**Mecanum mobile robot platform for teaching and research**

**Who needs it and why**
- University and college labs that teach mapping and navigation need a small indoor robot that moves forwards, sideways and on the spot.
- We sell through specialist dealers, who also do the repairs.
- Planned volume: 400 a year.

**What it is**
- A four-wheeled mecanum platform with battery, onboard computer, all-round laser scanner and forward depth camera.
- Users add their own equipment on top and reach the electronics during lessons.

**Targets**
- Payload: 15 kg, spread over the top.
- Top speed: at least 1 m/s.
- Acceleration with full payload: 1 m/s² in any direction.
- Running time: 8 hours on a charge, without payload.
- The scanner must see under the payload, with no more than 45° of the circle blocked in total.

**Limits**
- Size over everything: 460 x 460 x 220 mm.
- Mass: no more than 8 kg, so that one person can lift it.
- Ground clearance: at least 15 mm on a level floor.

**Where it works**
- Dry indoor floors. All four wheels must keep driving when one stands 10 mm above or below the other three.

**Must fit**
- 22.4 V nominal supply, shared with the labs' chargers and add-on equipment.
- Add-on equipment with M3 and M5 screws.

**Safety and service**
- One control within reach cuts power to all drives.
- A dealer can change a wheel with hex keys, without opening the body.

**Cost**
- Dealer list price under 3,500 euros; factory cost under 1,700 euros.
- Tooling for the whole product: no more than 15,000 euros.

**Design reasoning**

**Loads first**

I allow 7.2 kg for the robot, so with its payload it weighs 22.2 kg, or 218 N, and each wheel carries 54 N. Accelerating at 1 m/s² takes 22 N. With 5% of the weight for rolling resistance, the total is 33 N. On 100 mm wheels that is 33 x 0.05 / 4 = 0.41 N m each. Diagonally only two wheels drive, and each needs 33 x 0.05 x 0.71 / 2 = 0.58 N m.

I try 80 mm wheels too. They would bring everything down by 10 mm, and the lowest screw heads, now 17.9 mm up, would be at 7.9 mm. The brief wants 15, so the wheels are 100 mm.

Each wheel gets a bought 36 mm planetary gearmotor, 24 V and 35 W, rated at 1.3 N m and 230 rpm. That gives π x 0.1 x 230 / 60 = 1.2 m/s at 24 V, or about 1.1 m/s on the pack's 22.4 V, and more than twice the largest torque needed. The motors lie across the robot, tail to tail, with 12 mm between their encoder caps. A belt drive would shorten this line, but the width allows it and I save eight pulleys.

The wheel overhangs the gearhead. The weight on it alone puts 54 x 70.4 / 11.5 = 330 N on the outer bearing. Driving forces raise that to an estimated 540 N, against a static rating of 910 N.

**Keeping four mecanum wheels on the floor**

A mecanum platform steers by the balance of four wheel forces, so a wheel that hangs free sends it off course. A rigid frame fails this on a 10 mm difference.

Springs are the first alternative. The empty robot has 17.7 N on each wheel. If a wheel may lose half of that when one stands 10 mm low, each spring gives way by 2.5 mm and needs about 3.5 N/mm. The payload adds 37 N a wheel and sinks the body 10.5 mm, which leaves only 7 mm of ground clearance.

So both rear motors go on one carrier that swings about a lengthwise pivot. A 10 mm difference over the 355 mm track needs 1.6°. The carrier swings 8.1° each way before a motor bracket meets the deck above. Two 688 ball bearings carry it, in hangers ahead of the motors and behind them.

The price is stability: the body now stands on a triangle. Midway between the axles it is 89 mm wide to each side. At 3 m/s² sideways the centre of mass may be 89 x 9.81 / 3 = 290 mm above the tipping line, about 314 mm above the floor. Speed ramps must stay under 3 m/s², and payloads low and central. A cap in the control board's firmware, to hold whatever a user's program asks, isn't in the model yet and must be added before release.

**A clear layer for the scanner**

The payload needs a roof and the scanner must look out beneath it. With everything else on one floor, the pack, boards, scanner and supply parts cover about 53,000 mm². The longest wheelbase the size limit allows leaves 324 x 240 = 78,000 mm² between the motors. That is two-thirds full before any plug or lead, and the rear pivot would have nothing to hang from.

I use three decks. The lower bay is 60 mm high and holds motors, computer, control board and motor drivers. The upper bay is 100 mm high and holds battery, scanner and camera. The scanner stands on 40 mm pillars, so the scan plane lies 154 mm above the floor and the lower rim of its aperture at 147 mm. The battery guard ends at 132 mm and the level camera at 133.5 mm. With the camera tilted fully down, its rear edge rises to about 141 mm; on 30 mm pillars it would cut into the aperture.

Only the four corner posts stand in the scanner's way. Its two lenses sit 8 mm to either side of its axis, and with posts of 20 mm profile one or the other would lose its line of sight over about 56° in all. The upper posts are therefore 12 mm round bar: 2 x asin((6 + 8) / 128) = 12.6° at each front one and 5.6° at each rear one, 36° in all.

The decks are 6061-T6 sheet, 1.9 mm for the lower two and 3 mm for the top one, which weighs about 0.53 kg. Steel of the same thickness would add some 2.1 kg over three decks and break the mass limit. A second 1.9 mm plate doubles the bottom deck under the front motors. Slotted 20 mm aluminium profile, sawn and tapped M5, makes the lower posts. The round upper ones are solid, so they are sawn, drilled at both ends and tapped M5.

**Wheels that can be built wrong in only a few ways**

Nine rollers stand at 45° between two side plates with bent tabs. Each roller is a nylon core with an elastomer tread, and turns on two plastic bushes and a shouldered stainless pin. The nut stops on the pin's shoulder, so tightening it cannot pinch the roller. The moulded spacer's three pegs are too thick for the bolt holes, so the plates only go on with their tabs in step.

The turned hub clamps on the 8 mm shaft, and a set screw bears on the flat. Both screws are reached past the deck edges with hex keys.

**What 400 a year and the tooling budget allow**

Press tools for three large decks would use up the tooling money, so decks, brackets, carrier and wheel plates are laser-cut and, where needed, bent. Both hands of wheel plate come from one blank, bent opposite ways. Moulds go where the numbers are: 14,400 rollers and 1,600 spacers a year. The two hangers are milled, because each needs an accurate bearing seat.

**Supply and leads**

Seven lithium iron phosphate cells in series give 22.4 V and 6 Ah, or 134 Wh. The pack's positive lead runs through a 15 A fuse and a latching button, then to two lever distribution blocks. The button therefore cuts every drive. The drivers chop each motor at 3.5 A, 14 A for four, which leaves little of the pack's 15 A.

A clip holds the pack's main leads off the edges of their slot in the middle deck. The rear motors' power leads reach the swinging carrier through a plug each. The camera's lead hangs in a loose bow, with slack for its tilt.

**Putting it together**

Rollers, wheels and drives are built first. The rear axle hangs under the middle deck, which also takes the pack and sensors. The bottom deck is wired while it lies open. Then the middle deck goes on, and the signal plugs are joined through its window. Wheels and top deck come last.

Behind each motor no spanner reaches the bracket screws, so those two go into clinch nuts. They hold the drive while the lock nuts ahead of it are fitted.

**Against the brief**

Size is met: 413 x 415 x 199 mm over wheel bolts and roof screws. The parts add up to about 7.2 kg, which I enter as the nominal mass. That is within 8 kg and still to be weighed.

Speed is met at about 1.1 m/s forwards and sideways; exactly diagonally, where two wheels do the driving, it is 1.1 x 0.71 = 0.78 m/s. Acceleration is met by the torque margin. Clearance is met when empty, with 17.9 mm under the bracket screws; under the payload the sheet gives, so the loaded value is to be tested. The uneven floor is met, with 1.6° needed of 8.1°. The scanner's view is met, with 36° blocked of the 45° allowed.

The 15 kg payload is missed for now, because of the bottom deck. Treated as a strip hinged at the posts, the top deck sees 147 x 352.5 / 8 = 6,480 N mm on 51 mm of net width beside its window. In 1.9 mm sheet that would be 211 MPa against a yield of 240, with a sag of about 20 mm. The 3 mm sheet brings it down to 211 x (1.9 / 3)² = 85 MPa and 20 x (1.9 / 3)³ = 5 mm, for 0.2 kg more. The clamped posts help, but a heavy payload should have a stiff base that reaches toward them. The bottom deck beside the front posts is the weak spot: an estimated 125 MPa standing and 200 when braking at rated torque. The loaded robot should not be bumped over sills. The second plate must also stiffen the bottom deck at the front posts; its size has to be worked out, and the payload then tested.

Eight hours is missed in normal use. It holds only standing, with the computer held to 7 W. At 15 W the computer brings it down to about 6 hours, and driving takes more. A second string of seven cells would give about 12 hours standing, with 8 in use to be tested, but it has room only on top of the first: the battery guard would reach 132 + 32 = 164 mm, and scanner and roof would have to rise. That makes at least 7.2 + 1.0 = 8.2 kg: may the robot weigh that, or run for less?

The 22.4 V supply is met for add-on equipment, with an outlet. For the labs' chargers it isn't shown: their plugs and current have to be checked against the 4.0 x 1.7 mm, 3 A charging socket. M3 and M5 mounting is met by the top deck's 3.2 and 5.5 mm holes. Reaching the electronics in lessons is shown only for the control board, under the decks' windows, the smaller 82 x 110 mm; reaching the computer, drivers and lever blocks beside them, or anything under a payload, has to be tried. The control within reach is missed: the button cuts every drive, but it is flush, lies under the roof and is not an emergency-stop mushroom. An emergency-stop mushroom at an edge, clear of the roof, must replace it; its place and its 15 A contacts have to be worked out, and reaching it on a moving robot is then to be tested. Wheel change is met with two hex keys.

Factory cost, list price and tooling are not costed; prices for parts, assembly and moulds must be gathered and set against the three limits before release. Laser-cut sheet, one blank for both wheel hands, sawn profile and bar, and bought gearmotors serve them.

**Open points**

The model that follows still lacks these:
- Holding up release: emergency-stop mushroom, stiffer bottom deck at the front posts, ramp cap in the firmware, costing against the three limits.
- Waiting for the buyer: running time or mass.

design.py (build123d, millimetres) builds the pieces and their assembly, and ends with product, the parts list, where each made piece names the folder of its shop programs. Its other words: bodies: what moves as one, the first standing still; joins: how the copies of a body hold; joints: a tree, each at 0 in the pose drawn; stops: copies that meet at the end of a range; couples: gears, screws, belts and cables; rolls: how it runs on the floor; cables: drawn only; order: each copy with the way it comes from, and how far; show: about six seconds of the product at work; along: threaded on before the wire is fixed; carries: the load of its use; yearly: how many are made in a year; spec: the ratings, loads, sizes and flows of such a product; drives: what moves each axis; tools: tool points with their payload. Part 1 of 3:

FILE: design.py
"""Three-deck mecanum research robot. Origin on the floor between the wheels; the front is -x, the robot's left -y."""

from math import acos, asin, atan2, cos, degrees, hypot, radians, sin, sqrt, tan

from build123d import *


ON_FLOOR = (Align.CENTER, Align.CENTER, Align.MIN)
HANGING = (Align.CENTER, Align.CENTER, Align.MAX)
PITCH = {2.5: 0.45, 3: 0.5, 4: 0.7, 5: 0.8}  # ISO metric coarse
M3_CLEAR, M4_CLEAR, M5_CLEAR = 3.4, 4.5, 5.5


def both_sides(*points):
    """Each point and its twin across the centre line."""
    return [(x, side * y) for x, y in points for side in (-1, 1)]


def corners(centre, dx, dy):
    return [(centre[0] + i * dx / 2, centre[1] + j * dy / 2) for i in (-1, 1) for j in (-1, 1)]


def touching(point, centre, radius, turn):
    """Where a tangent from the point meets a circle: turn is 1 counterclockwise from the point, -1 clockwise."""
    dx, dy = point[0] - centre[0], point[1] - centre[1]
    angle = atan2(dy, dx) + turn * acos(radius / hypot(dx, dy))
    return centre[0] + radius * cos(angle), centre[1] + radius * sin(angle)


# ---------------------------------------------------------------- frame
AXLE_X = 312.7 / 2
AXLE_Z = 50
DECK_T = 1.9  # stock sheet nearest to 2
TOP_DECK_T = 3  # 85 MPa beside the window with the rated payload
LOWER_POST_L, UPPER_POST_L = 60, 100
BOTTOM_Z = 25.3
BAY_Z = BOTTOM_Z + DECK_T
MIDDLE_Z = BAY_Z + LOWER_POST_L
SHELF_Z = MIDDLE_Z + DECK_T
TOP_Z = SHELF_Z + UPPER_POST_L
ROOF_Z = TOP_Z + TOP_DECK_T
DECK_FRONT = -196
DECK_REAR = DECK_FRONT + 386.5
DECK_HALF, WAIST_HALF, LOBE_HALF = 238.2 / 2, 88, 115
DECK_CORNER_R, WINDOW_R = 3, 1
# half outlines, as (x, y, corner radius)
DECK_OUTLINE = [(DECK_FRONT, WAIST_HALF, DECK_CORNER_R), (-173, DECK_HALF, DECK_CORNER_R), (-128, DECK_HALF, DECK_CORNER_R), (-101.5, WAIST_HALF, DECK_CORNER_R),
                (63, WAIST_HALF, DECK_CORNER_R), (104, DECK_HALF, DECK_CORNER_R), (DECK_REAR, DECK_HALF, 10)]
BOTTOM_OUTLINE = [(DECK_FRONT, WAIST_HALF, DECK_CORNER_R), (-176, LOBE_HALF, DECK_CORNER_R), (-128, LOBE_HALF, DECK_CORNER_R), (-101.5, 86, DECK_CORNER_R),
                  (63, 86, DECK_CORNER_R), (103, 113, 2)]
TOP_WINDOW = ((-10, 0), 88, 114)
MIDDLE_WINDOW = ((-12, 0), 82, 110)

# 20 x 20 profile with 6 mm slots, bore tapped M5
POST_W, POST_R, POST_BORE, POST_THREAD_L = 20, 1, 4.2, 14
SLOT_MOUTH, SLOT_LIP, SLOT_W, SLOT_FLOOR, POST_WEB = 6.2, 1.5, 12, 3.9, 1.3
CORNER_VOID, CORNER_VOID_R = 2, 0.3  # hollow corners
UPPER_POSTS = both_sides((-172.5, 97.5), (180, 100.5))
UPPER_POST_D = 12  # round bar, which hides less from the scanner than the profile
WAIST_POST = (-50.5, -76.5)
LOWER_POSTS = [*both_sides((-185.5, 71.5), (92, 90.5)), WAIST_POST]
POST_WASHER_D, POST_WASHER_T = 12, 1
SPRING_WASHERS = {4: (7.6, 0.9), 5: (9.2, 1.2)}  # DIN 127 B: outside, thickness

# accessory holes of the top deck, by diameter
TOP_HOLES = {
    M5_CLEAR: [*UPPER_POSTS, *LOWER_POSTS, (WAIST_POST[0], -WAIST_POST[1]), (-185.5, 0), (-169, 0), *both_sides((-136, 99), (-96, 76.5), (-1, 76.5), (116, 109), (152, 109), (177, 48), (152, 44))],
    4: [*both_sides((46, 53), (-126, 34), (-59, 34), (152, 51)), (83, 54)],
    3.2: [*both_sides((-165, 31), (-160, 34.5), (-155, 31), (-126, 28), (-124, 20), (-114, 21), (-116, 34), (-93, 35), (-59, 20), (-72, 21), (-9, 71), (42, 28), (52, 28), (52, 21),
                      (65, 35), (74, 21), (95, 21), (114, 21), (163, 20), (186, 12), (71, 70), (150, 70), (152, 102), (84, 68)),
          (-97, -28), (-97, -44), (-104, -58), (-104, -64), (-81, -64), (-68, -58), (-70, -29), (-78, -36), (-70, -41), (-80, -21), (35, -64), (73, -64)],
    2.5: [(-102, 43), (-84, 43), (-84, 29), (-86, 15), (-86, -13), (62, 60), (73, 79), (85, 41), (75, 38), (74, 29), (43, 35), (41, 20), (57, 15), (64, 15), (141, 56), (133, 38), (163, 35), (46, 0), (102, 0)],
    14: [(114, 0), *both_sides((122, 54))],
    17: [(115, -84)],
    23: [(-94, 0), (71, 0), (141, -4), (98, -55)],
}
LEAD_SLOT = ((24, -70), 28, 13)

# ---------------------------------------------------------------- wheel drives
BRACKET_T, BRACKET_BEND_R = 3.42, 4.3
BRACKET_W, BRACKET_FOOT_L = 40, 37
BRACKET_BEND_Y = BOTTOM_Z + BRACKET_BEND_R - AXLE_Z
MOTOR_FACE_Y = 119.5
BRACKET_SCREW_DX, BRACKET_SCREW_Y = 30, (90, 108)
# a row of two on each side of a motor: lock nuts ahead of it, and clinch nuts behind it, where no spanner reaches
NUT_ROWS, CLINCH_ROWS = ([[(axle + i * BRACKET_SCREW_DX / 2, side * y) for y in BRACKET_SCREW_Y] for axle in (-AXLE_X, AXLE_X) for side in (-1, 1)] for i in (-1, 1))
BRACKET_SCREWS = [ahead + behind for ahead, behind in zip(NUT_ROWS, CLINCH_ROWS)]
CLINCH_NUTS, CLINCH_SHANK_L, CLINCH_H = {4: (5.4, 7.9), 5: (6.4, 8.7)}, 0.9, 2  # self-clinching nuts: shank, body
MOTOR_PLATE_W = 44
MOTOR_PLATE_SCREWS = corners((-AXLE_X, 0), 24, 42)

# 36 mm planetary gearmotor: 22 pilot, four M3 on a 28 circle, 8 shaft with a flat
MOTOR_D, GEARHEAD_L, CAN_L, ENCODER_L = 36, 38.5, 57, 18
MOTOR_AMPS = 2.3
PILOT_D, PILOT_H, FACE_PCD, FACE_THREAD_L, FACE_HOLE_D = 22, 2.5, 28, 8, 3.2
SHAFT_D, SHAFT_L, SHAFT_FLAT, SHAFT_FLAT_L = 8, 25, 7, 19
ENCODER_D, ENCODER_TOP, ENCODER_WALL = 31, 26, 1.2
GEAR_MODULE, SUN_TEETH, PLANET_TEETH, RING_TEETH = 0.6, 11, 17, 46  # two like stages
STAGE_RATIO = 1 + RING_TEETH / SUN_TEETH
GEAR_W, GEAR_PLAY, PLANET_PIN_D, CARRIER_D, CARRIER_T = 6, 0.1, 3, 23, 2.5
PLANET_ORBIT = GEAR_MODULE * (SUN_TEETH + PLANET_TEETH) / 2
GEARHEAD_NOSE_L, GEARHEAD_BACK_T, GEARHEAD_SEAM = 10, 4, 0.3
NOSE_SPIGOT_D, NOSE_SPIGOT_L = 33, 6
STAGE_Z = (-25, -34)  # inner faces of the output and input planets
# two 698, 11.5 apart: driving with the rated payload puts 540 N on the outer one, whose static rating is 910 N
NOSE_BEARING_D, NOSE_BEARING_W, NOSE_BEARING_Z = 19, 6, (-4, -15.5)
CAN_WALL, ROTOR_SHAFT_D = 1, 3.2
ARMATURE_D, ARMATURE_L, ARMATURE_Z, AIR_GAP = 23, 28, -62, 0.4
ARMATURE_SLOTS, ARMATURE_SLOT, WINDING_D, WINDING_L = 5, (5.5, 4), 15, 38
COMMUTATOR_D, BRUSH_W, BRUSH_Z = 8, 4, -91
CAN_END = -GEARHEAD_L - CAN_L
ENCODER_MAGNET_Z, ENCODER_BOARD_Z = CAN_END - 7, CAN_END - 10.5

# ---------------------------------------------------------------- mecanum wheels
WHEEL_Y, WHEEL_R, WHEEL_W = 177.4, 50, 50
ROLLERS, ROLLER_ANGLE, ROLLER_D = 9, 45, 19
ROLLER_ORBIT = WHEEL_R - ROLLER_D / 2
PLATE_T, PLATE_BEND_R, PLATE_BORE = 1.52, 1.52, 24.6
WHEEL_PCD, WHEEL_HOLES, WHEEL_HOLE_D = 47.5, 6, 5
BOLT_ANGLES, PEG_ANGLES = (0, 120, 240), (60, 180, 300)  # a peg is too thick for a bolt's hole, so a plate goes on only with its tabs in step
TAB_SPAN, TAB_END_R, TAB_HOLE_D = 46, 4.5, 4
TAB_INNER, TAB_OUTER, TAB_RELIEF_R = 31.6, 45, 1
TOOTH_CORNER = (-1.7, 42)
SPACER_L = WHEEL_W - 2 * PLATE_T
BEND_SETBACK = PLATE_BEND_R * tan(radians(ROLLER_ANGLE / 2))
TAB_ROOT = TAB_SPAN / 2 / sin(radians(ROLLER_ANGLE)) - SPACER_L / 2 - BEND_SETBACK
TAB_L = SPACER_L / 2 / sin(radians(ROLLER_ANGLE)) - TAB_SPAN / 2 - BEND_SETBACK
SPACER_D, SPACER_BORE, SPACER_SPIGOT_D, SPACER_SPIGOT_H = 58, 22, 24.3, 1.4
SPACER_WALL, SPACER_RIB, SPACER_DRAFT, MOULDED_FILLET = 1.2, 2.4, 0.6, 0.4  # cored from both ends
BOLT_BOSS_D, BOLT_BORE = 6.9, 4.3  # each at its narrowest
PEG_D, PEG_BOSS_D, PEG_BORE = WHEEL_HOLE_D - 0.15, 5.4, 2.5  # they clock the two plates to within 0.3 at the rollers
BUSH_BORE, BUSH_D, BUSH_L, BUSH_FLANGE_D, BUSH_FLANGE_T = 4, 5.5, 6, 9.5, 0.75  # the bore holds once the bush is pressed in
ROLLER_FLOAT = 1  # outlasts the nut's pull, the plates' clocking, the moulding's tolerance and its swelling in damp air
CORE_D, CORE_BORE, CORE_DRAFT, BUSH_SEAT_D, BUSH_SEAT_L = 9.2, 5.1, 0.6, 5.44, 5.5
CORE_RIBS, CORE_RIB_W, CORE_RIB_H, CORE_RIB_L = 6, 1.2, 1.5, 32  # they key the tread
CORE_L = TAB_SPAN - 2 * BUSH_FLANGE_T - ROLLER_FLOAT
TREAD_L = CORE_L - 0.4
PIN_D, PIN_PULL, PIN_THREAD_L = BUSH_BORE - 0.2, 0.2, 5.5  # the nut draws the two tabs in by the pull, and stops on the pin's shoulder
PIN_L, PIN_HEAD_H, PIN_SOCKET_L, PIN_CHAMFER = TAB_SPAN + 2 * PLATE_T - PIN_PULL, 3, 1.6, 0.3
PIN_RELIEF_D, PIN_RELIEF_L = 2.3, 0.8  # the thread runs out in it
WHEEL_BOLT_L = 65

HUB_D, HUB_L, HUB_FLANGE_D, HUB_FLANGE_T, HUB_FILLET = 30, 25.4, 58, 6, 2
HUB_PILOT_D, HUB_PILOT_H, HUB_CHAMFER = 21.8, 4, 0.5
HUB_RECESS_D, HUB_RECESS_L, HUB_VENT_D = 18, 10, 5
HUB_POCKET_D, HUB_POCKET_PCD, HUB_POCKET_L = 16, 39, 4  # under the wheel's plate
HUB_CLAMP_L, HUB_SLIT = 10, 1.5
CLAMP_SCREW_X, CLAMP_SEAT_Y, CLAMP_COUNTERBORE = 9, 4.5, 7.6
SET_SCREW_Z, SET_SCREW_L = 14.5, 10  # on the shaft's flat
HUB_Y = WHEEL_Y - WHEEL_W / 2 - HUB_L
HUB_BORE_L = MOTOR_FACE_Y + SHAFT_L - HUB_Y  # the shaft's end stops on the bore's floor, with the hub 1 clear of the gearhead's screws

# axle x, side, hand of the rollers (1: the outer tabs point clockwise), angle at which the wheel stands
WHEELS = {"front left": (-AXLE_X, -1, -1, 50), "front right": (-AXLE_X, 1, 1, -25), "rear left": (AXLE_X, -1, 1, -42), "rear right": (AXLE_X, 1, -1, 58)}

# ---------------------------------------------------------------- rear rocker
PIVOT_Z = 48
ROCKER_T, ROCKER_BEND_R = 2.28, 2.3
ROCKER_FRONT, ROCKER_REAR = 108, 181
ROCKER_LOBE = [(115, 105), (134, LOBE_HALF)]
# half length and height at the ends; the rear flange runs past the brackets' screws and carries the wheels' moment, at 70 MPa with the rated payload
FRONT_FLANGE, REAR_FLANGE, ROCKER_EAR_R = (72, 8), (LOBE_HALF, 14), 10
ROCKER_WINDOW = ((148, 0), 130, 40)
ROCKER_TOP_Z = BOTTOM_Z + ROCKER_T
BEARING_BORE, BEARING_D, BEARING_W, BEARING_RACE_D = 8, 16, 5, 10.6  # 688
HANGER_T, HANGER_W, HANGER_BASE_W, HANGER_BASE_T, HANGER_FILLET = 7, 22, 56, 6, 3.5
HANGER_SCREW_Y, HANGER_SHOULDER_D, HANGER_SEAT_L, HANGER_GAP = 23, 14, 5.5, 1.5
HANGER_H = MIDDLE_Z - PIVOT_Z
HANGER_HOLE_D, HANGER_HOLE_Y = 12, 20
BEARING_SEAT_D, SEAT_CHAMFER = BEARING_D - 0.015, 0.4  # N7; the two hangers' shoulders take the thrust, one each way
PIVOT_COLLAR_D, PIVOT_JOURNAL_D, PIVOT_JOURNAL_L, PIVOT_BORE, PIVOT_CHAMFER = 10.5, BEARING_BORE - 0.01, BEARING_W - 0.1, 5.2, 0.3
PIVOT_COLLAR_L, PIVOT_SCREW_L = HANGER_GAP + HANGER_T - HANGER_SEAT_L, 12
HANGER_STUDS = both_sides((ROCKER_FRONT - HANGER_GAP - HANGER_T / 2, HANGER_SCREW_Y))
HANGER_SCREWS = both_sides((ROCKER_REAR + HANGER_GAP + HANGER_T / 2, HANGER_SCREW_Y))
# the rocker swings until the crown of a motor bracket meets the middle deck
CROWN = (MOTOR_FACE_Y + BRACKET_T, AXLE_Z + BRACKET_W / 2 - PIVOT_Z)
ROCKER_SWING = degrees(asin(HANGER_H / hypot(*CROWN)) - atan2(CROWN[1], CROWN[0]))

# ---------------------------------------------------------------- battery
PACK_X, PACK_VOLTS = 106, 22.4
COVER_L, COVER_W, COVER_FEET_W, COVER_H, COVER_T, COVER_BEND_R = 146, 151, 177, 42.9, 1.21, 1.21
COVER_WINDOW, COVER_ARCH, COVER_R = (122, 127), (102, 29), 5
COVER_SEAM = 0.4
COVER_SCREWS = corners((PACK_X, 0), 125, 166)
GROMMET_Y, GROMMET_Z = -60, (11.5, 30.5)
GROMMET_HOLE, GROMMET_BORE, GROMMET_D, GROMMET_LIP, GROMMET_PANEL = 10, 7, 14, 1.5, 1.5
LEAD_SLIT, GROMMET_SPLIT = 7, 0.2  # the cover lifts off over the pack's leads, and the grommets open round them
PACK_L, PACK_W, PACK_H, PACK_WALL, PACK_RIM = 139, 147, 39, 1.5, 1.5
PACK_INSIDE = (PACK_L - 2 * PACK_WALL, PACK_W - 2 * PACK_WALL)
PAD_L, PAD_W, PAD_T, PAD_R = 135, 7, 4, 2  # foam, squeezed by a third under the cover's rim
CELL_D, CELL_L, CELL_Z = 32, 70, PACK_H / 2  # 32700
PROTECTION_SIZE, PROTECTION_H = (28, 60), 7
CELL_PLACES = [(x, y) for x in (-49.5, -16.5, 16.5, 49.5) for y in (-35.75, 35.75)]

# ---------------------------------------------------------------- sensors
LIDAR_X, LIDAR_STAND_H, LIDAR_HOLE_PITCH = -90, 40, 42
LIDAR_D, LIDAR_BASE_H, LIDAR_H, DOME_D, DOME_TOP_D, DOME_WALL = 78, 13, 40, 77, 75, 1.5
LIDAR_Z, LIDAR_LEAD_H = SHELF_Z + LIDAR_STAND_H, 7
LIDAR_POSTS = corners((LIDAR_X, 0), LIDAR_HOLE_PITCH, LIDAR_HOLE_PITCH)
CAMERA_HINGE = Vector(-174, 0, SHELF_Z + 4.3)
LENS_H = 118.5 - CAMERA_HINGE.Z
CAMERA_FACE_X, CAMERA_W, CAMERA_H, CAMERA_L, CAMERA_BACK_W = -3, 165, 30, 37, 155
LENS_D, LENS_DEPTH, LENS_Y = 14, 2, (36, -14, -38)
MICROPHONE_Y, PROXIMITY_Y, PROXIMITY_DZ = 60.5, 23, 4.5
KNUCKLE_R, NECK_W, NECK_X, NECK_DROP, HINGE_PIN_D = 4, 44, (-4, 5), 2.4, 3
FOOT_W, FOOT_L, FOOT_T, FOOT_FLOOR_T, FOOT_BOSS_H = 70, 28, 3, 0.8, 7
FOOT_Z = SHELF_Z - CAMERA_HINGE.Z
CAMERA_SCREWS = both_sides((-161, 30))
# the camera tilts until a heel of its neck meets the floor of the foot
TILT_DOWN, TILT_UP = (degrees(asin(-(FOOT_Z + FOOT_FLOOR_T) / hypot(x, NECK_DROP)) - atan2(NECK_DROP, abs(x))) for x in NECK_X)
FERRITE_AT, FERRITE_D, FERRITE_L = (-73, 33, SHELF_Z + 7.5), 15, 28

# ---------------------------------------------------------------- electrics
BOARD_T, BOARD_R, BOARD_HOLE_D = 1.6, 3, 3.2
PILLAR_STUD_L, FOOT_STUD_L, PILLAR_THREAD_L = 6, 8, 7
CONTROL_AT, CONTROL_W, CONTROL_HOLE_PITCH, TALL_STANDOFF = (-16, -26), 76, 68, 20
CONTROL_Z = BAY_Z + TALL_STANDOFF
# the front right post stands back from its corner, clear of the plug for the computer's display port
CONTROL_HOLES = [(x, 2 if x < 0 < y else y) for x, y in corners((0, 0), CONTROL_HOLE_PITCH, CONTROL_HOLE_PITCH)]
CONTROL_POSTS = [(CONTROL_AT[0] + x, CONTROL_AT[1] + y) for x, y in CONTROL_HOLES]
# connectors, on the board
ENCODER_SOCKETS = [(-33.5, y) for y in (-23, -9.3, 13.2, 26.9)]
DRIVER_HEADERS = [(18.5, 31.5), (18.5, 21.3)]
CONTROL_USB_Y, CONTROL_SERIAL_X, CONTROL_SUPPLY = (7.5, -10), (-7, -19), (22, -32.5)
SOCKET_H, HEADER_H, SERIAL_SOCKET_Z = 7, 9, 1.3
DRIVER_AT, DRIVER_L, DRIVER_W, DRIVER_HOLE_PITCH, SHORT_STANDOFF = (-101, -55), 64, 46, (56, 38), 6
DRIVER_Z = [BAY_Z + SHORT_STANDOFF, BAY_Z + SHORT_STANDOFF + BOARD_T + TALL_STANDOFF]
DRIVER_HOLES, DRIVER_POSTS = corners((0, 0), *DRIVER_HOLE_PITCH), corners(DRIVER_AT, *DRIVER_HOLE_PITCH)
DRIVER_VENT = (DRIVER_AT, 44, 30)  # under the drivers
# keyed sockets that open sideways, so that the upper board shuts none in: x and pitch for two motors (JST VH) and the supply (XT30, plus first)
DRIVER_SOCKETS, DRIVER_SOCKET_Z, DRIVER_HEADER_Y = [(-17, 3.96), (3, 3.96), (15, -5)], (4.5, 4.5, 2.6), -3.8
CONTACT_DEPTH = 6  # behind a socket's mouth
TERMINAL_PITCH, TERMINAL_MOUTH, TERMINAL_WIRE_Z = 5.08, 4.6, 4
COMPUTER_AT, COMPUTER_L, COMPUTER_W = (-96, 35), 79, 100
COMPUTER_Z = BAY_Z + SHORT_STANDOFF
COMPUTER_HOLES = corners((-6.5, 0), 58, 86)
COMPUTER_POSTS = [(COMPUTER_AT[0] + x, COMPUTER_AT[1] + y) for x, y in COMPUTER_HOLES]
VENT = ((COMPUTER_AT[0] - 6.5, COMPUTER_AT[1]), 48, 76)  # under the computer
MODULE_X, MODULE_Z, SINK_Z, SINK_H, FAN_W, FAN_H = -12, 5.6, 7.2, 12, 38, 8
JACK_Y, JACK_Z, USB_Y, USB_Z = -43, 8, (-7, 11), (5.3, 13.6)
NETWORK_Y, NETWORK_Z, NETWORK_BOOT_L = 30, 7.6, 14
NETWORK_SIZE = (14, 11.7, 8)  # RJ45, inside its socket
USB_PLUG_L, USB_PLUG_H, SUPPLY_PLUG_L = 13, 7.6, 20
USB_SHELL_L, USB_SHELL_W, USB_SHELL_H, PLUG_GRIP = 9, 12, 4.5, 0.04  # USB type A, gripped by the socket's springs
CONVERTER_AT, CONVERTER_SIZE, CONVERTER_EAR_X, CONVERTER_EAR_T = (-16, -42), (44, 28, 15), 26.5, 2.5
CONVERTER_SCREWS = [(CONVERTER_AT[0] + side * CONVERTER_EAR_X, CONVERTER_AT[1]) for side in (-1, 1)]
BLOCKS = [((67, -36), 0), ((67, 8), 180)]
BLOCK_L, BLOCK_W, BLOCK_H, BLOCK_WAYS, BLOCK_PITCH, BLOCK_WIRE_Z, BLOCK_WIRE_D = 52, 18, 14.5, 10, 5, 5.3, 3.6
BLOCK_NOSE_X, BLOCK_NOSE_W, BLOCK_NOSE_END, BLOCK_NOSE_H = 12.5, 9, -25, 10
BLOCK_EARS, BLOCK_EAR_H = [(-21, -14), (21, -14)], 6
BLOCK_WAY_X = [(k - (BLOCK_WAYS - 1) / 2) * BLOCK_PITCH for k in range(BLOCK_WAYS)]
LEVER_W, LEVER_L, LEVER_H, LEVER_PIN_D, LEVER_PIN_L = 4, 11, 3, 1.4, 4.7
LEVER_PIN = Location((0, LEVER_H / 2 - LEVER_L, LEVER_H / 2), (0, 90, 0))
BLOCK_PLACES = [Location((*at, BAY_Z), (0, 0, turn)) for at, turn in BLOCKS]
BLOCK_SCREWS = [tuple((place * Pos(*ear)).position)[:2] for place in BLOCK_PLACES for ear in BLOCK_EARS]
BUTTON_AT, BUTTON_BARREL, BUTTON_HOLE, BUTTON_HEAD, BUTTON_HEAD_H = (117, -89), 22, 22.2, 25, 2.2
BUTTON_D, BUTTON_TRAVEL, BUTTON_THREAD_L, BUTTON_DEPTH, BUTTON_TAB_X, BUTTON_TAB_L = 17, 3, 16, 27, 5, 9
SOCKET_AT, SOCKET_D, SOCKET_FLANGE_D, SOCKET_FLANGE_H, SOCKET_L, CAP_STRETCH = (-95, -76.5), 8, 10, 2, 13, 0.08
FUSE_AT, FUSE_SIZE, FUSE_TAB_Y, FUSE_TAB_T = (102, -50), (24, 10, 22), -11, 2
FUSE_STUD = (FUSE_AT[0], FUSE_AT[1] + FUSE_TAB_Y)
XT60_W, XT60_H, XT60_L, XT60_PITCH = 15.5, 8, 16, 7.2
CLIP_W, CLIP_T, CLIP_BEND_R, CLIP_GAP, CLIP_HOLE_D, CLIP_REACH = 10, 1.2, 1, 0.2, 4.4, 8  # nylon P-clips for M4
LEAD_CLIP_D = 7  # this one holds the pack's leads off the edges of their slot
PACK_PLUG_AT, MAIN_PLUG_AT = (71, FUSE_AT[1] + XT60_PITCH / 2, MIDDLE_Z - CLIP_T - LEAD_CLIP_D / 2), (82, -58, 53)
CHARGE_FUSE_D, CHARGE_FUSE_L = 10, 38
CHARGE_FUSE_AT = (-65, -59, MIDDLE_Z - CLIP_T - CHARGE_FUSE_D / 2)  # ahead of the control board's buttons
CHARGE_PLUG_AT, XT30_W, XT30_H, XT30_L = (-10, -71, 83), 10.2, 5.2, 20
CLIPS = [((41, PACK_PLUG_AT[1]), LEAD_CLIP_D), ((-72, CHARGE_FUSE_AT[1]), CHARGE_FUSE_D)]
CLIP_STUDS = [(x, y - d / 2 - CLIP_REACH) for (x, y), d in CLIPS]
OUTLET_AT = (63, -80, 78)
MOTOR_PLUGS, MOTOR_PLUG_SIZE = [(120, -42, ROCKER_TOP_Z), (124, 80, ROCKER_TOP_Z)], (12, 14, 26)
SENSOR_HOLE_D = 23
STUD_HOLE_D = 4  # for M4 self-clinching studs

MIDDLE_HOLES = {
    M5_CLEAR: [*UPPER_POSTS, *LOWER_POSTS, (WAIST_POST[0], -WAIST_POST[1]), (-185.5, 0), *both_sides((-136, 99))],
    M4_CLEAR: [*COVER_SCREWS, *HANGER_SCREWS],
    STUD_HOLE_D: [*HANGER_STUDS, FUSE_STUD, *CLIP_STUDS],
    M3_CLEAR: [*LIDAR_POSTS, *CAMERA_SCREWS, *both_sides((-116, 48), (-97, 40), (-82, 41), (-97, 58), (-82, 58), (-59, 20), (-59, 34), (4, 61), (-35, 61))],
    SOCKET_D + 0.2: both_sides(SOCKET_AT),
    13: [(BUTTON_AT[0], -BUTTON_AT[1])],
    BUTTON_HOLE: [BUTTON_AT],
    SENSOR_HOLE_D: [(LIDAR_X, 0), (71, 0), (141, -4)],
    28: [(66, 42), *both_sides((141, 45))],  # under the pack
}
BOTTOM_HOLES = {
    M5_CLEAR: [*LOWER_POSTS, (WAIST_POST[0], -WAIST_POST[1]), (-185.5, 0)],
    M4_CLEAR: [*BRACKET_SCREWS[0], *BRACKET_SCREWS[1]],
    M3_CLEAR: [*MOTOR_PLATE_SCREWS, *CONTROL_POSTS, *DRIVER_POSTS, *CONVERTER_SCREWS, *BLOCK_SCREWS, (0, 68), (41, 68), (29, 19)],
    2.9: COMPUTER_POSTS,
}


# ================================================================ frame
def deck_sketch(half_outline, holes, windows, slot=None):
    points = [(x, -y, r) for x, y, r in half_outline] + half_outline[::-1]
    with BuildSketch() as deck:
        Polygon(*[(x, y) for x, y, _ in points], align=None)
        for x, y, r in points:
            fillet(deck.vertices().sort_by_distance((x, y, 0))[0], r)
        for centre, *size in windows:
            with Locations(centre):
                RectangleRounded(*size, WINDOW_R, mode=Mode.SUBTRACT)
        if slot:
            with Locations(slot[0]):
                SlotOverall(*slot[1:], mode=Mode.SUBTRACT)
        for d, places in holes.items():
            with Locations(*places):
                Circle(d / 2, mode=Mode.SUBTRACT)
    return deck.sketch


def make_top_deck():
    with BuildPart() as deck:
        extrude(deck_sketch(DECK_OUTLINE, TOP_HOLES, [TOP_WINDOW]), TOP_DECK_T)
    return deck.part


def make_middle_deck():
    with BuildPart() as deck:
        extrude(deck_sketch(DECK_OUTLINE, MIDDLE_HOLES, [MIDDLE_WINDOW], LEAD_SLOT), DECK_T)
    return deck.part


def make_bottom_deck():
    with BuildPart() as deck:
        extrude(deck_sketch(BOTTOM_OUTLINE, BOTTOM_HOLES, [VENT, DRIVER_VENT]), DECK_T)
    return deck.part


def motor_plate_sketch(clinch_hole_d=CLINCH_NUTS[4][0]):
    with BuildSketch() as plate:
        RectangleRounded(MOTOR_PLATE_W, 2 * LOBE_HALF, 5)
        with Locations(*[(x + AXLE_X, y) for x, y in LOWER_POSTS[:2]]):
            RectangleRounded(POST_W + 1, POST_W + 1, POST_R, mode=Mode.SUBTRACT)
        for d, places in ((M4_CLEAR, NUT_ROWS[0] + NUT_ROWS[1]), (clinch_hole_d, CLINCH_ROWS[0] + CLINCH_ROWS[1]), (M3_CLEAR, MOTOR_PLATE_SCREWS)):
            with Locations(*[(x + AXLE_X, y) for x, y in places]):
                Circle(d / 2, mode=Mode.SUBTRACT)
    return plate.sketch


def make_motor_plate():
    """Doubles the bottom deck under the front motors."""
    with BuildPart() as plate:
        extrude(motor_plate_sketch(), DECK_T)
    return plate.part


def post_section():
    face, lip, web = POST_W / 2, POST_W / 2 - SLOT_LIP, POST_WEB / sqrt(2)
    half_slot = [(face + 1, SLOT_MOUTH / 2), (lip, SLOT_MOUTH / 2), (lip, SLOT_W / 2), (SLOT_W / 2 + web, SLOT_W / 2), (SLOT_FLOOR, SLOT_FLOOR - web)]
    with BuildSketch() as section:
        RectangleRounded(POST_W, POST_W, POST_R)
        with PolarLocations(0, 4):
            Polygon(*half_slot, *[(x, -y) for x, y in half_slot[::-1]], align=None, mode=Mode.SUBTRACT)
        Circle(POST_BORE / 2, mode=Mode.SUBTRACT)
        with GridLocations((POST_W + SLOT_W) / 2, (POST_W + SLOT_W) / 2, 2, 2):
            RectangleRounded(CORNER_VOID, CORNER_VOID, CORNER_VOID_R, mode=Mode.SUBTRACT)
    return section.sketch


def post(section, length):
    with BuildPart() as bar:
        extrude(section, length)
        with Locations((0, 0, POST_THREAD_L / 2), (0, 0, length - POST_THREAD_L / 2)):
            Cylinder(5 / 2, POST_THREAD_L, mode=Mode.SUBTRACT)  # M5
    return bar.part


def make_upper_post():
    return post(Circle(UPPER_POST_D / 2), UPPER_POST_L)


def make_lower_post():
    return post(post_section(), LOWER_POST_L)


# ================================================================ motor bracket and rocker
FOOT_HOLES = [Location((i * BRACKET_SCREW_DX / 2, BOTTOM_Z - BRACKET_T - AXLE_Z, y - MOTOR_FACE_Y), (90, 0, 0)) for i in (-1, 1) for y in BRACKET_SCREW_Y]
FACE_HOLES = [at * Pos(0, 0, BRACKET_T) for at in PolarLocations(FACE_PCD / 2, 4, 45)]


def bracket_upright():
    with BuildSketch() as upright:
        Circle(BRACKET_W / 2)
        Rectangle(BRACKET_W, -BRACKET_BEND_Y, align=(Align.CENTER, Align.MAX))
        Circle((PILOT_D + 0.3) / 2, mode=Mode.SUBTRACT)
    return upright.sketch


def bracket_foot():
    """y = 0 lies under the gearhead's face."""
    with BuildSketch() as foot:
        with Locations((0, -BRACKET_BEND_R)):
            Rectangle(BRACKET_W, BRACKET_FOOT_L - BRACKET_BEND_R, align=(Align.CENTER, Align.MAX))
        fillet(foot.vertices().group_by(Axis.Y)[0], 4)
    return foot.sketch


def make_motor_bracket():
    """The gearhead's face lies on z = 0 and its shaft on the z axis; the foot reaches under the deck."""
    with BuildPart() as bracket:
        extrude(bracket_upright(), BRACKET_T)
        bend = bracket.faces().filter_by(Plane.XZ).sort_by(Axis.Y)[0]
        revolve(bend, Axis((0, BRACKET_BEND_Y, -BRACKET_BEND_R), (1, 0, 0)), 90)
        extrude(Plane.XZ.offset(AXLE_Z - BOTTOM_Z) * bracket_foot(), BRACKET_T)
        with Locations(*FACE_HOLES):
            Hole(FACE_HOLE_D / 2, BRACKET_T)
        with Locations(*FOOT_HOLES):
            Hole(M4_CLEAR / 2, BRACKET_T)
    return bracket.part


def rocker_floor():
    front, rear = ROCKER_FRONT + ROCKER_T + ROCKER_BEND_R, ROCKER_REAR - ROCKER_T - ROCKER_BEND_R
    half = [(front, FRONT_FLANGE[0]), (ROCKER_LOBE[0][0], FRONT_FLANGE[0] + 3), *ROCKER_LOBE, (rear, LOBE_HALF)]
    with BuildSketch() as floor:
        Polygon(*[(x, -y) for x, y in half], *half[::-1], align=None)
        for x, y in both_sides(*ROCKER_LOBE):
            fillet(floor.vertices().sort_by_distance((x, y, 0))[0], DECK_CORNER_R)
        with Locations(*NUT_ROWS[2], *NUT_ROWS[3]):
            Circle(M4_CLEAR / 2, mode=Mode.SUBTRACT)
        with Locations(ROCKER_WINDOW[0]):
            SlotOverall(*ROCKER_WINDOW[1:], rotation=90, mode=Mode.SUBTRACT)
    return floor.sketch


def rocker_flange(half_length, end_height):
    """One upright flange, from the end of its bend at y = 0."""
    start = ROCKER_T + ROCKER_BEND_R
    pivot, end = (0, PIVOT_Z - BOTTOM_Z - start), (half_length, end_height - start)
    x, y = touching(end, pivot, ROCKER_EAR_R, 1)
    with BuildSketch() as flange:
        with BuildLine():
            ThreePointArc((x, y), (0, pivot[1] + ROCKER_EAR_R), (-x, y))
            Polyline((-x, y), (-end[0], end[1]), (-end[0], 0), (end[0], 0), end, (x, y))
        make_face()
        fillet(flange.vertices().group_by(Axis.Y)[1], DECK_CORNER_R)
    return flange.sketch


ROCKER_FLANGES = [(ROCKER_FRONT, -1, FRONT_FLANGE), (ROCKER_REAR, 1, REAR_FLANGE)]
ROCKER_CLINCH_HOLES = {5: [Location((x, 0, PIVOT_Z - BOTTOM_Z), (0, 90 * way, 0)) for x, way, _ in ROCKER_FLANGES], 4: [Pos(x, y, ROCKER_T) for x, y in CLINCH_ROWS[2] + CLINCH_ROWS[3]]}


def make_rocker():
    """Carries both rear motors; its underside lies on z = 0."""
    outer_r = ROCKER_T + ROCKER_BEND_R
    with BuildPart() as rocker:
        extrude(rocker_floor(), ROCKER_T)
        for face_x, way, flange in ROCKER_FLANGES:
            bend_x = face_x - way * outer_r
            with BuildSketch(Plane.YZ.offset(bend_x)):
                Rectangle(2 * flange[0], ROCKER_T, align=(Align.CENTER, Align.MIN))
            revolve(axis=Axis((bend_x, 0, outer_r), (0, -way, 0)), revolution_arc=90)
            extrude(Plane((face_x, 0, outer_r), (0, way, 0), (way, 0, 0)) * rocker_flange(*flange), -ROCKER_T)
        for d, places in ROCKER_CLINCH_HOLES.items():
            with Locations(*places):
                Hole(CLINCH_NUTS[d][0] / 2, ROCKER_T)
    return rocker.part


def hanger_outline():
    with BuildSketch() as outline:
        Circle(HANGER_W / 2)
        Rectangle(HANGER_W, HANGER_H, align=(Align.CENTER, Align.MIN))
        with Locations((0, HANGER_H)):
            Rectangle(HANGER_BASE_W, HANGER_BASE_T, align=(Align.CENTER, Align.MAX))
        fillet([v for v in outline.vertices().group_by(Axis.Y)[-2] if abs(v.X) < HANGER_SCREW_Y], HANGER_FILLET)
    return outline.sketch


def make_rocker_hanger():
    """Pillow block for a 688 bearing, which goes in from z = HANGER_T; the base lies against the middle deck."""
    with BuildPart() as hanger:
        extrude(hanger_outline(), HANGER_T)
        with Locations((0, 0, HANGER_T)):
            CounterBoreHole(HANGER_SHOULDER_D / 2, BEARING_SEAT_D / 2, HANGER_SEAT_L)
        chamfer(hanger.faces().sort_by(Axis.Z)[-1].inner_wires()[0].edges(), SEAT_CHAMFER)
        with Locations((0, HANGER_HOLE_Y, HANGER_T)):
            Hole(HANGER_HOLE_D / 2)
        with Locations(*[Location((side * HANGER_SCREW_Y, HANGER_H, HANGER_T / 2), (-90, 0, 0)) for side in (-1, 1)]):
            Hole(M4_CLEAR / 2, HANGER_BASE_T)
    return hanger.part


def make_pivot_sleeve():
    """Journal for the 688's inner ring, with a collar that stands on the rocker's flange."""
    with BuildPart() as sleeve:
        Cylinder(PIVOT_COLLAR_D / 2, PIVOT_COLLAR_L, align=ON_FLOOR)
        Cylinder(PIVOT_JOURNAL_D / 2, PIVOT_COLLAR_L + PIVOT_JOURNAL_L, align=ON_FLOOR)
        chamfer(sleeve.edges().sort_by(Axis.Z)[-1], PIVOT_CHAMFER)
        Hole(PIVOT_BORE / 2)
    return sleeve.part


# ================================================================ mecanum wheel
BOLT_PLACES, PEG_PLACES = ([Rot(0, 0, angle) * Pos(0, WHEEL_PCD / 2, 0) for angle in angles] for angles in (BOLT_ANGLES, PEG_ANGLES))


def wheel_disc():
    """The flat part of a side plate, up to the start of each bend; the top tab points to +x."""
    step = -360 / ROLLERS
    with BuildSketch() as disc:
        with BuildLine():
            for k in range(ROLLERS):
                corner, outer, inner, relief, root = (Vector(x, y).rotate(Axis.Z, k * step) for x, y in (
                    TOOTH_CORNER, (TAB_ROOT, TAB_OUTER), (TAB_ROOT, TAB_INNER), (TAB_ROOT - TAB_RELIEF_R, TAB_INNER - TAB_RELIEF_R), (TAB_ROOT, TAB_INNER - 2 * TAB_RELIEF_R)))
                Polyline(corner, outer, inner)
                ThreePointArc(inner, relief, root)
                Line(root, corner.rotate(Axis.Z, step))
        make_face()
        Circle(PLATE_BORE / 2, mode=Mode.SUBTRACT)
        with Locations(*BOLT_PLACES):
            Circle(M4_CLEAR / 2, mode=Mode.SUBTRACT)
        with Locations(*PEG_PLACES):
            Circle(WHEEL_HOLE_D / 2, mode=Mode.SUBTRACT)
    return disc.sketch


def wheel_tab():
    """One tab, from the end of its bend at x = 0."""
    eye = (TAB_L, ROLLER_ORBIT)
    lower, upper = touching((0, TAB_INNER), eye, TAB_END_R, 1), touching((0, TAB_OUTER), eye, TAB_END_R, -1)
    with BuildSketch() as tab:
        with BuildLine():
            ThreePointArc(lower, (TAB_L + TAB_END_R, ROLLER_ORBIT), upper)
            Polyline(upper, (0, TAB_OUTER), (0, TAB_INNER), lower)
        make_face()
        with Locations(eye):
            Circle(TAB_HOLE_D / 2, mode=Mode.SUBTRACT)
    return tab.sketch


def make_wheel_plate_a():
    """Side plate of the front left and rear right wheels; the outer face lies on z = 0."""
    bend_axis = Axis((TAB_ROOT, 0, PLATE_T + PLATE_BEND_R), (0, -1, 0))
    with BuildPart() as ear:
        with BuildSketch(Plane.YZ.offset(TAB_ROOT)):
            with Locations((TAB_INNER, 0)):
                Rectangle(TAB_OUTER - TAB_INNER, PLATE_T, align=Align.MIN)
        revolve(axis=bend_axis, revolution_arc=ROLLER_ANGLE)
        extrude((Pos(TAB_ROOT, 0) * wheel_tab()).rotate(bend_axis, ROLLER_ANGLE), PLATE_T, dir=Vector(0, 0, 1).rotate(Axis.Y, -ROLLER_ANGLE))
    with BuildPart() as plate:
        extrude(wheel_disc(), PLATE_T, dir=(0, 0, 1))
        with PolarLocations(0, ROLLERS):
            add(ear.part)
    return plate.part


def make_wheel_plate_b():
    """Side plate of the front right and rear left wheels: the same blank, bent the other way."""
    other_hand = make_wheel_plate_a()
    with BuildPart() as plate:
        mirror(other_hand, Plane.YZ)
    return plate.part


def make_wheel_spacer():
    """Two tubes, six bosses and a web in the middle, with draft toward both ends; a spigot centres each plate, and three pegs clock it."""
    half, web = SPACER_L / 2, SPACER_WALL / 2
    lean, bore, spigot, rim = half * tan(radians(SPACER_DRAFT)), SPACER_BORE / 2, SPACER_SPIGOT_D / 2, SPACER_D / 2
    top, drum = half + SPACER_SPIGOT_H, rim - SPACER_WALL
    with BuildPart() as spacer:
        with BuildSketch(Plane.XZ) as section:
            Polygon((bore - lean, 0), (rim, 0), (rim - lean, half), (drum, half), (drum - lean, web), (spigot + lean, web), (spigot, half), (spigot, top), (bore, top), align=None)
            fillet(section.vertices().group_by(Axis.Y)[1], MOULDED_FILLET)
        revolve()
        with BuildSketch():
            with PolarLocations(drum - 1, WHEEL_HOLES, 90):
                Rectangle(3, SPACER_RIB + 2 * lean)
        extrude(amount=half, taper=SPACER_DRAFT)
        for places, boss, hole, height in ((BOLT_PLACES, BOLT_BOSS_D / 2, BOLT_BORE / 2, half), (PEG_PLACES, PEG_BOSS_D / 2, PEG_BORE / 2, top)):
            with Locations(*places):
                Cone(boss + lean, boss, half, align=ON_FLOOR)
                if height > half:
                    Cylinder(PEG_D / 2, top, align=ON_FLOOR)
                Cone(hole, hole + lean, height, align=ON_FLOOR, mode=Mode.SUBTRACT)
        chamfer([edge for edge in spacer.edges().group_by(Axis.Z)[-1] if abs(edge.radius - PEG_D / 2) < 0.01], 0.3)
        mirror(about=Plane.XY)
    return spacer.part


def tread_radius(along):
    """Radius of the barrel that keeps the wheel's outline a circle."""
    lean, turn = radians(ROLLER_ANGLE), 0
    for _ in range(20):
        turn += (along - ROLLER_ORBIT * cos(lean) ** 2 / sin(lean) * tan(turn) - WHEEL_R * sin(lean) * sin(turn)) / (1.5 * WHEEL_R)
    return sqrt(1 + (cos(lean) * tan(turn)) ** 2) * (WHEEL_R * cos(turn) - ROLLER_ORBIT)


def make_roller_core():
    """The tread is moulded over it; it is thickest in the middle. Each end has a seat for a bush, whose flange the wheel's tab keeps captive."""
    half, slope = CORE_L / 2, tan(radians(CORE_DRAFT))
    seat, waist = half - BUSH_SEAT_L, CORE_D / 2 + half * slope
    with BuildPart() as core:
        with BuildSketch(Plane.YZ):
            Polygon((CORE_BORE / 2 - seat * slope, 0), (waist, 0), (CORE_D / 2, half), (BUSH_SEAT_D / 2 + 0.3, half), (BUSH_SEAT_D / 2, half - 0.3),
                    (BUSH_SEAT_D / 2, seat), (CORE_BORE / 2, seat), align=None)
        revolve()
        with BuildSketch():
            with PolarLocations(CORE_D / 2 - 1, CORE_RIBS):
                Rectangle(waist + CORE_RIB_H - CORE_D / 2 + 1, CORE_RIB_W, align=(Align.MIN, Align.CENTER))
        extrude(amount=CORE_RIB_L / 2, taper=CORE_DRAFT)
        rib_edges = core.edges().filter_by_position(Axis.Z, 1, CORE_RIB_L / 2 + 0.1)
        fillet([edge for edge in rib_edges if CORE_D / 2 < hypot(edge.center().X, edge.center().Y) < waist and edge.length < half], MOULDED_FILLET)
        mirror(about=Plane.XY)
    return core.part


def make_roller_tread():
    half, core = TREAD_L / 2, make_roller_core()
    end_r = tread_radius(half)
    with BuildPart() as tread:
        with BuildSketch(Plane.XZ):
            with BuildLine():
                ThreePointArc((end_r, -half), (ROLLER_D / 2, 0), (end_r, half))
                Polyline((end_r, half), (CORE_D / 2 - 1, half), (CORE_D / 2 - 1, -half), (end_r, -half))
            make_face()
        revolve()
        add(core, mode=Mode.SUBTRACT)
    return tread.part


def make_roller_axle():
    """Shouldered axle with an M3 socket head on z = 0. Its lock nut is tightened against the shoulder, so it cannot pinch the roller."""
    head, key = CAP_HEADS[3]
    with BuildPart() as pin:
        Cylinder(head / 2, PIN_HEAD_H, align=ON_FLOOR)
        Cylinder(PIN_D / 2, PIN_L, align=HANGING)
        Cylinder(PIN_RELIEF_D / 2, PIN_L + PIN_RELIEF_L, align=HANGING)
        with Locations((0, 0, -PIN_L - PIN_RELIEF_L)):
            Cylinder(3 / 2, PIN_THREAD_L - PIN_RELIEF_L, align=HANGING)  # M3
        chamfer([pin.edges().sort_by(Axis.Z)[end] for end in (0, -1)], PIN_CHAMFER)
        with BuildSketch(Plane.XY.offset(PIN_HEAD_H)):
            RegularPolygon(key / 2, 6, major_radius=False)
        extrude(amount=-PIN_SOCKET_L, mode=Mode.SUBTRACT)
    return pin.part


def make_roller_bush():
    with BuildPart() as bush:
        Cylinder(BUSH_FLANGE_D / 2, BUSH_FLANGE_T, align=ON_FLOOR)
        Cylinder(BUSH_D / 2, BUSH_L - BUSH_FLANGE_T, align=HANGING)
        Hole(BUSH_BORE / 2)
    return bush.part

def make_hub():
    """Clamp hub for the 8 mm flatted motor shaft; z = 0 is the end toward the motor."""
    with BuildPart() as hub:
        Cylinder(HUB_D / 2, HUB_L, align=ON_FLOOR)
        with Locations((0, 0, HUB_L)):
            Cylinder(HUB_FLANGE_D / 2, HUB_FLANGE_T, align=HANGING)
            Cylinder(HUB_PILOT_D / 2, HUB_PILOT_H, align=ON_FLOOR)
        fillet(hub.edges().filter_by_position(Axis.Z, HUB_L - HUB_FLANGE_T, HUB_L - HUB_FLANGE_T).sort_by(SortBy.RADIUS)[0], HUB_FILLET)
        Cylinder(SHAFT_D / 2, HUB_BORE_L, align=ON_FLOOR, mode=Mode.SUBTRACT)
        rims = hub.edges().filter_by(GeomType.CIRCLE)
        chamfer(rims.group_by(Axis.Z)[0] + rims.group_by(Axis.Z)[-1] + rims.group_by(SortBy.RADIUS)[-1], HUB_CHAMFER)
        with Locations((0, 0, HUB_L + HUB_PILOT_H)):
            CounterBoreHole(HUB_VENT_D / 2, HUB_RECESS_D / 2, HUB_RECESS_L)
        with PolarLocations(WHEEL_PCD / 2, WHEEL_HOLES, 90):
            Hole(M4_CLEAR / 2)
        with Locations((0, 0, HUB_L)):
            with PolarLocations(HUB_POCKET_PCD / 2, WHEEL_HOLES):
                Cylinder(HUB_POCKET_D / 2, HUB_POCKET_L, align=HANGING, mode=Mode.SUBTRACT)
        with Locations((0, 0, HUB_CLAMP_L)):
            Box(HUB_D, 2 * HUB_D, HUB_SLIT, align=(Align.MIN, Align.CENTER, Align.MIN), mode=Mode.SUBTRACT)
        Box(HUB_D, HUB_SLIT, HUB_CLAMP_L, align=(Align.MIN, Align.CENTER, Align.MIN), mode=Mode.SUBTRACT)
        with Locations(Location((CLAMP_SCREW_X, 0, HUB_CLAMP_L / 2), (-90, 0, 0))):
            Cylinder(4 / 2, HUB_D, align=HANGING, mode=Mode.SUBTRACT)  # M4
            Cylinder(M4_CLEAR / 2, HUB_D, align=ON_FLOOR, mode=Mode.SUBTRACT)
        with Locations(Location((CLAMP_SCREW_X, CLAMP_SEAT_Y, HUB_CLAMP_L / 2), (-90, 0, 0))):
            Cylinder(CLAMP_COUNTERBORE / 2, HUB_D, align=ON_FLOOR, mode=Mode.SUBTRACT)
        with Locations(Location((0, 0, SET_SCREW_Z), (-90, 0, 0))):
            Cylinder(4 / 2, HUB_D, align=ON_FLOOR, mode=Mode.SUBTRACT)  # M4
    return hub.part


# ================================================================ gearmotor, bought whole; gears are drawn at their pitch circles
def make_gearhead():
    """The nose, which holds both bearings and has a spigot in the ring gear."""
    with BuildPart() as head:
        Cylinder(MOTOR_D / 2, GEARHEAD_NOSE_L, align=HANGING)
        chamfer(head.edges().filter_by(GeomType.CIRCLE), GEARHEAD_SEAM)
        Cylinder(NOSE_SPIGOT_D / 2, GEARHEAD_NOSE_L + NOSE_SPIGOT_L, align=HANGING)
        Cylinder(PILOT_D / 2, PILOT_H, align=ON_FLOOR)
        with Locations(*[(0, 0, z) for z in NOSE_BEARING_Z]):
            Cylinder(NOSE_BEARING_D / 2, NOSE_BEARING_W, align=ON_FLOOR, mode=Mode.SUBTRACT)
        Hole(NOSE_BEARING_D / 2 - 1.5)
        with PolarLocations(FACE_PCD / 2, 4, 45):
            Cylinder(3 / 2, FACE_THREAD_L, align=HANGING, mode=Mode.SUBTRACT)  # M3
    return head.part


def make_ring_gear():
    with BuildPart() as gear:
        with Locations((0, 0, -GEARHEAD_NOSE_L)):
            Cylinder(MOTOR_D / 2, GEARHEAD_L - GEARHEAD_NOSE_L - GEARHEAD_BACK_T, align=HANGING)
            chamfer(gear.edges().filter_by(GeomType.CIRCLE), GEARHEAD_SEAM)
            CounterBoreHole(GEAR_MODULE * RING_TEETH / 2, NOSE_SPIGOT_D / 2, NOSE_SPIGOT_L)
    return gear.part


def make_motor_adapter():
    with BuildPart() as adapter:
        with Locations((0, 0, -GEARHEAD_L)):
            Cylinder(MOTOR_D / 2, GEARHEAD_BACK_T, align=ON_FLOOR)
        chamfer(adapter.edges().filter_by(GeomType.CIRCLE), GEARHEAD_SEAM)
        Hole(SHAFT_D / 2 + 2)
    return adapter.part


def make_gearhead_bearing():
    """Both rings as one, with the shields sunk between them."""
    with BuildPart() as bearing:
        Cylinder(NOSE_BEARING_D / 2, NOSE_BEARING_W, align=ON_FLOOR)
        Hole(SHAFT_D / 2 + 0.03)
        with BuildSketch(Plane.XY.offset(0), Plane.XY.offset(NOSE_BEARING_W)):
            Circle(NOSE_BEARING_D / 2 - 1.2)
            Circle(SHAFT_D / 2 + 1.5, mode=Mode.SUBTRACT)
        extrude(amount=2, both=True, mode=Mode.SUBTRACT)
    return bearing.part


def make_output_shaft():
    """With the second stage's carrier; the flat faces +y."""
    carrier_z = STAGE_Z[0] + GEAR_W + GEAR_PLAY
    with BuildPart() as shaft:
        with Locations((0, 0, carrier_z)):
            Cylinder(SHAFT_D / 2, SHAFT_L - carrier_z, align=ON_FLOOR)
            chamfer(shaft.edges().sort_by(Axis.Z)[-1], 0.4)
            Cylinder(CARRIER_D / 2, CARRIER_T, align=ON_FLOOR)
            Cylinder(SHAFT_D / 2 + 1, NOSE_BEARING_Z[1] - carrier_z - GEAR_PLAY, align=ON_FLOOR)
            with PolarLocations(PLANET_ORBIT, 3):
                Cylinder(PLANET_PIN_D / 2, GEAR_W, align=HANGING)
        with Locations((0, 0, NOSE_BEARING_Z[0] + NOSE_BEARING_W + GEAR_PLAY)):
            Cylinder(SHAFT_D / 2 + 1.5, 0.8, align=ON_FLOOR)  # circlip
        with Locations((0, SHAFT_FLAT - SHAFT_D / 2, SHAFT_L)):
            Box(SHAFT_D, SHAFT_D, SHAFT_FLAT_L, align=(Align.CENTER, Align.MIN, Align.MAX), mode=Mode.SUBTRACT)
    return shaft.part


def make_planet():
    return ring(PLANET_PIN_D, GEAR_MODULE * PLANET_TEETH - 2 * GEAR_PLAY, GEAR_W)


def make_first_carrier():
    """With the second stage's sun."""
    with BuildPart() as carrier:
        with Locations((0, 0, STAGE_Z[1] + GEAR_W + GEAR_PLAY)):
            Cylinder(CARRIER_D / 2, CARRIER_T, align=ON_FLOOR)
            Cylinder(GEAR_MODULE * SUN_TEETH / 2, STAGE_Z[0] - STAGE_Z[1] - GEAR_PLAY, align=ON_FLOOR)
            with PolarLocations(PLANET_ORBIT, 3):
                Cylinder(PLANET_PIN_D / 2, GEAR_W, align=HANGING)
    return carrier.part


def make_motor_can():
    with BuildPart() as can:
        with Locations((0, 0, -GEARHEAD_L)):
            Cylinder(MOTOR_D / 2, CAN_L, align=HANGING)
        fillet(can.edges().filter_by(GeomType.CIRCLE), 0.8)
        with Locations((0, 0, -GEARHEAD_L - CAN_WALL)):
            Cylinder(MOTOR_D / 2 - CAN_WALL, CAN_L - 2 * CAN_WALL, align=HANGING, mode=Mode.SUBTRACT)
        Hole(ROTOR_SHAFT_D / 2 + 0.03)
    return can.part


def make_motor_magnet():
    with BuildPart() as magnet:
        with BuildSketch(Plane.XZ):
            with Locations((ARMATURE_D / 2 + AIR_GAP, ARMATURE_Z)):
                Rectangle((MOTOR_D - ARMATURE_D) / 2 - CAN_WALL - AIR_GAP, ARMATURE_L + 6, align=(Align.MIN, Align.CENTER))
        revolve(revolution_arc=130)
    return magnet.part


def make_motor_brush():
    with BuildPart() as brush:
        with Locations((COMMUTATOR_D / 2 + 0.05, 0, CAN_END + CAN_WALL)):
            Box(10, BRUSH_W, BRUSH_Z + BRUSH_W / 2 - CAN_END - CAN_WALL, align=(Align.MIN, Align.CENTER, Align.MIN))
    return brush.part


def make_motor_rotor():
    """Shaft, first sun, wound armature and commutator."""
    with BuildPart() as rotor:
        with Locations((0, 0, STAGE_Z[1])):
            Cylinder(GEAR_MODULE * SUN_TEETH / 2, GEAR_W, align=ON_FLOOR)
            Cylinder(ROTOR_SHAFT_D / 2, STAGE_Z[1] - ENCODER_MAGNET_Z, align=HANGING)
        with Locations((0, 0, ARMATURE_Z)):
            Cylinder(ARMATURE_D / 2, ARMATURE_L)
            with PolarLocations(ARMATURE_D / 2, ARMATURE_SLOTS):
                Box(*ARMATURE_SLOT, ARMATURE_L, align=(Align.MAX, Align.CENTER, Align.CENTER), mode=Mode.SUBTRACT)
            Cylinder(WINDING_D / 2, WINDING_L)
        with Locations((0, 0, CAN_END + CAN_WALL + GEAR_PLAY)):
            Cylinder(COMMUTATOR_D / 2, 10, align=ON_FLOOR)
        with Locations((0, 0, -GEARHEAD_L - CAN_WALL - GEAR_PLAY)):
            Cylinder(ROTOR_SHAFT_D, 1, align=HANGING)  # thrust washer
    return rotor.part


def make_encoder_magnet():
    with BuildPart() as magnet:
        with Locations((0, 0, ENCODER_MAGNET_Z)):
            Cylinder(4, 3)
            Cylinder(ROTOR_SHAFT_D / 2, 3, align=ON_FLOOR, mode=Mode.SUBTRACT)
    return magnet.part


def encoder_outline(inset):
    with BuildSketch() as outline:
        Circle(ENCODER_D / 2 - inset)
        Rectangle(ENCODER_D - 2 * inset, ENCODER_TOP - inset, align=(Align.CENTER, Align.MIN))
        fillet(outline.vertices().group_by(Axis.Y)[-1], 2 - inset)
    return outline.sketch


def make_encoder_board():
    with BuildPart() as board:
        extrude(Pos(0, 0, ENCODER_BOARD_Z) * encoder_outline(ENCODER_WALL), -BOARD_T)
        with Locations((0, 0, ENCODER_BOARD_Z)):
            Box(5, 5, 1, align=ON_FLOOR)  # magnetoresistive sensor
        with Locations((0, ENCODER_TOP - 6, ENCODER_BOARD_Z)):
            Box(12, 5, 7, align=ON_FLOOR)  # four-way socket
    return board.part


def make_encoder_cap():
    with BuildPart() as cap:
        extrude(Pos(0, 0, CAN_END) * encoder_outline(0), -ENCODER_L)
        fillet(cap.edges().group_by(Axis.Z)[0], 0.8)
        extrude(Pos(0, 0, CAN_END - ENCODER_WALL) * encoder_outline(ENCODER_WALL), 2 * ENCODER_WALL - ENCODER_L, mode=Mode.SUBTRACT)
        with Locations((0, 0, CAN_END)):
            Cylinder(5, 2 * ENCODER_WALL, align=HANGING, mode=Mode.SUBTRACT)
    return cap.part


# ================================================================ battery
COVER_BEND = COVER_T + COVER_BEND_R
COVER_LEG_W = (COVER_L - COVER_ARCH[0]) / 2 - COVER_T - COVER_SEAM
COVER_LEG_X = (COVER_ARCH[0] + COVER_LEG_W) / 2


def cover_top():
    with BuildSketch() as top:
        Rectangle(COVER_L - 2 * COVER_BEND, COVER_W - 2 * COVER_BEND)
        RectangleRounded(*COVER_WINDOW, COVER_R, mode=Mode.SUBTRACT)
    return top.sketch


def cover_end(holes=()):
    """Front or rear wall; y is the height above the deck."""
    with BuildSketch() as wall:
        with Locations((0, COVER_SEAM)):
            Rectangle(COVER_W, COVER_H - COVER_BEND - COVER_SEAM, align=(Align.CENTER, Align.MIN))
        for hole in holes:
            with Locations(hole):
                Circle(GROMMET_HOLE / 2 + 0.1, mode=Mode.SUBTRACT)
                Rectangle(LEAD_SLIT, COVER_H, align=(Align.CENTER, Align.MAX), mode=Mode.SUBTRACT)
    return wall.sketch


def cover_side():
    """Side wall with its two legs; y is the height above the deck."""
    with BuildSketch() as wall:
        with Locations((0, COVER_BEND)):
            Rectangle(COVER_ARCH[0] + 2 * COVER_LEG_W, COVER_H - 2 * COVER_BEND, align=(Align.CENTER, Align.MIN))
        RectangleRounded(COVER_ARCH[0], 2 * COVER_ARCH[1], COVER_R, mode=Mode.SUBTRACT)
    return wall.sketch
